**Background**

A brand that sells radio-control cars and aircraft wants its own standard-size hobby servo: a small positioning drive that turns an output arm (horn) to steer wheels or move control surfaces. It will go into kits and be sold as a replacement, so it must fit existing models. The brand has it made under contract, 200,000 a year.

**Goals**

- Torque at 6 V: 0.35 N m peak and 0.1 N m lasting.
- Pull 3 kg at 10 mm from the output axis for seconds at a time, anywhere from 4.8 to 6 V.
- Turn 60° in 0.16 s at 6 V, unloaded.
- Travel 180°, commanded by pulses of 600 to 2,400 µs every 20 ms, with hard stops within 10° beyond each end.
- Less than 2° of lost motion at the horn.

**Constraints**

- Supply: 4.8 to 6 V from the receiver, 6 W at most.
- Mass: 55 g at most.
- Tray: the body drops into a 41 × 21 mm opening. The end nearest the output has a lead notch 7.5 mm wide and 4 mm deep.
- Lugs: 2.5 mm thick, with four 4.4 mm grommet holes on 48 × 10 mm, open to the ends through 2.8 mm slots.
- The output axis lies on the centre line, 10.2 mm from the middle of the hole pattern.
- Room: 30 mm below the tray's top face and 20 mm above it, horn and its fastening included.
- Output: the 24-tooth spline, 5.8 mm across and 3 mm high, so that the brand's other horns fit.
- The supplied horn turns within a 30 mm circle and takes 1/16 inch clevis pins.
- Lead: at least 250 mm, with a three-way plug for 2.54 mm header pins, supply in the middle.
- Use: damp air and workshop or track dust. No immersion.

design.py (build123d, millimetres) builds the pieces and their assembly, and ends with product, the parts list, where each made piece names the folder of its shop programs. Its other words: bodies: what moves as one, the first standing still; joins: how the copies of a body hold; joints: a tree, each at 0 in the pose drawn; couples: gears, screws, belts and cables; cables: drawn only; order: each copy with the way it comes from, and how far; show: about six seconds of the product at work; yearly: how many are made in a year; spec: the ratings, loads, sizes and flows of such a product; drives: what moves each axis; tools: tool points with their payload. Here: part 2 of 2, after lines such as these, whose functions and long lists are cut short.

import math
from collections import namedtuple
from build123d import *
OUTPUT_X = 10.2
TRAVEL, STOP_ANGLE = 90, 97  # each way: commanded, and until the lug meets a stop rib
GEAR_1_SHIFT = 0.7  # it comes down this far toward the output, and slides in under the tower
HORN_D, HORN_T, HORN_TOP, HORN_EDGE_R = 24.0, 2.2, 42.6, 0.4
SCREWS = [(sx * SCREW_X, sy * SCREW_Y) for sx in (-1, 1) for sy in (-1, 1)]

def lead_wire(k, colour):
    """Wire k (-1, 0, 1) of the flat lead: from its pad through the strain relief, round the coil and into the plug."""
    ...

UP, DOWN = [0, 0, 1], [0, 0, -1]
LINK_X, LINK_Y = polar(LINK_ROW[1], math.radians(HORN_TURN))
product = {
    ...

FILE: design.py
    "tools": [{"on": "Horn-1", "at": [OUTPUT_X + LINK_X, LINK_Y, HORN_TOP], "payload_kg": 3}],
    # Supply rail: 4.8 to 6 V from the receiver, 0.93 A stalled, on the red and black wires of the lead to J1.
    # Reference rail: 2.5 V, 0.5 mA, from the controller U1 to the potentiometer's track.
    # Command: a pulse of 0.6 to 2.4 ms on the lead's yellow wire to U1. Feedback: the potentiometer's three legs are soldered into the board at RV1.
    # Motor: full bridge Q1 to Q4 (4 A each), with dead time; its two tags are soldered into the board at M1. There is no brake, fan or stop button.
    "cables": [lead_wire(-1, "black"), lead_wire(0, "red"), lead_wire(1, "yellow")],
    "order": [
        {"put": ["Middle case-1"]},
        {"put": ["Potentiometer-1", "Potentiometer shaft-1"], "from": DOWN, "travel": 32},
        {"put": ["Potentiometer screw-1"], "from": DOWN, "travel": 22},
        {"group": "motor", "steps": [{"put": ["Motor-1", "Motor shaft-1"]}, {"put": ["Motor pinion-1"], "from": UP, "travel": 5}]},
        {"put": ["@motor"], "from": DOWN, "travel": 25},
        # The lead, with its plug on, is soldered to the board on the bench and snapped into the relief. The three go in as one,
        # the board over the motor's tags and the potentiometer's legs, which are then soldered from the open side
        {"put": ["Board-1", "Strain relief-1", "Plug-1"], "from": DOWN, "travel": 8},
        {"put": ["First gear-1"], "path": [[GEAR_1_SHIFT, 0, 0], [0, 0, 12]]},
        {"put": ["Long pin-1", "Short pin-1"], "from": UP, "travel": 18},
        {"put": ["Second gear-1"], "from": UP, "travel": 14},
        {"put": ["Output gear-1"], "from": UP, "travel": 14},
        {"put": ["Third gear-1"], "from": UP, "travel": 16},
        {"group": "top", "steps": [{"put": ["Top case-1"]}, {"put": ["Bushing-1"], "from": DOWN, "travel": 14}]},
        {"put": ["@top"], "from": UP, "travel": 20},
        # Before the cover goes on, a pulse of 1.5 ms is sent and the trimmer RV2 is turned until the output stands at neutral
        {"put": ["Bottom cover-1"], "from": DOWN, "travel": 8},
        {"put": [f"Case screw-{k + 1}" for k in range(len(SCREWS))], "from": DOWN, "travel": 32},
        {"put": ["Label-1"], "from": UP, "travel": 8},
        {"put": ["Horn-1"], "from": UP, "travel": 8},
        {"put": ["Horn screw-1"], "from": UP, "travel": 12},
    ],
    "show": [
        {"move": {"output": TRAVEL}, "seconds": 1.2},
        {"move": {"output": -TRAVEL}, "seconds": 2},
        {"move": {"output": TRAVEL / 2}, "seconds": 1.4},
        {"move": {"output": -TRAVEL / 2}, "seconds": 0.9},
        {"move": {"output": 0}, "seconds": 0.7},
    ],
    "spec": {"grams": 49, "volts": 6, "watts": 6, "loads": [
        {"joint": "output", "newton_metres": 0.35},
        {"on": "Horn-1", "newtons": 35, "way": [-LINK_Y, LINK_X, 0], "at": [OUTPUT_X + LINK_X, LINK_Y, HORN_TOP]},
    ]},
}
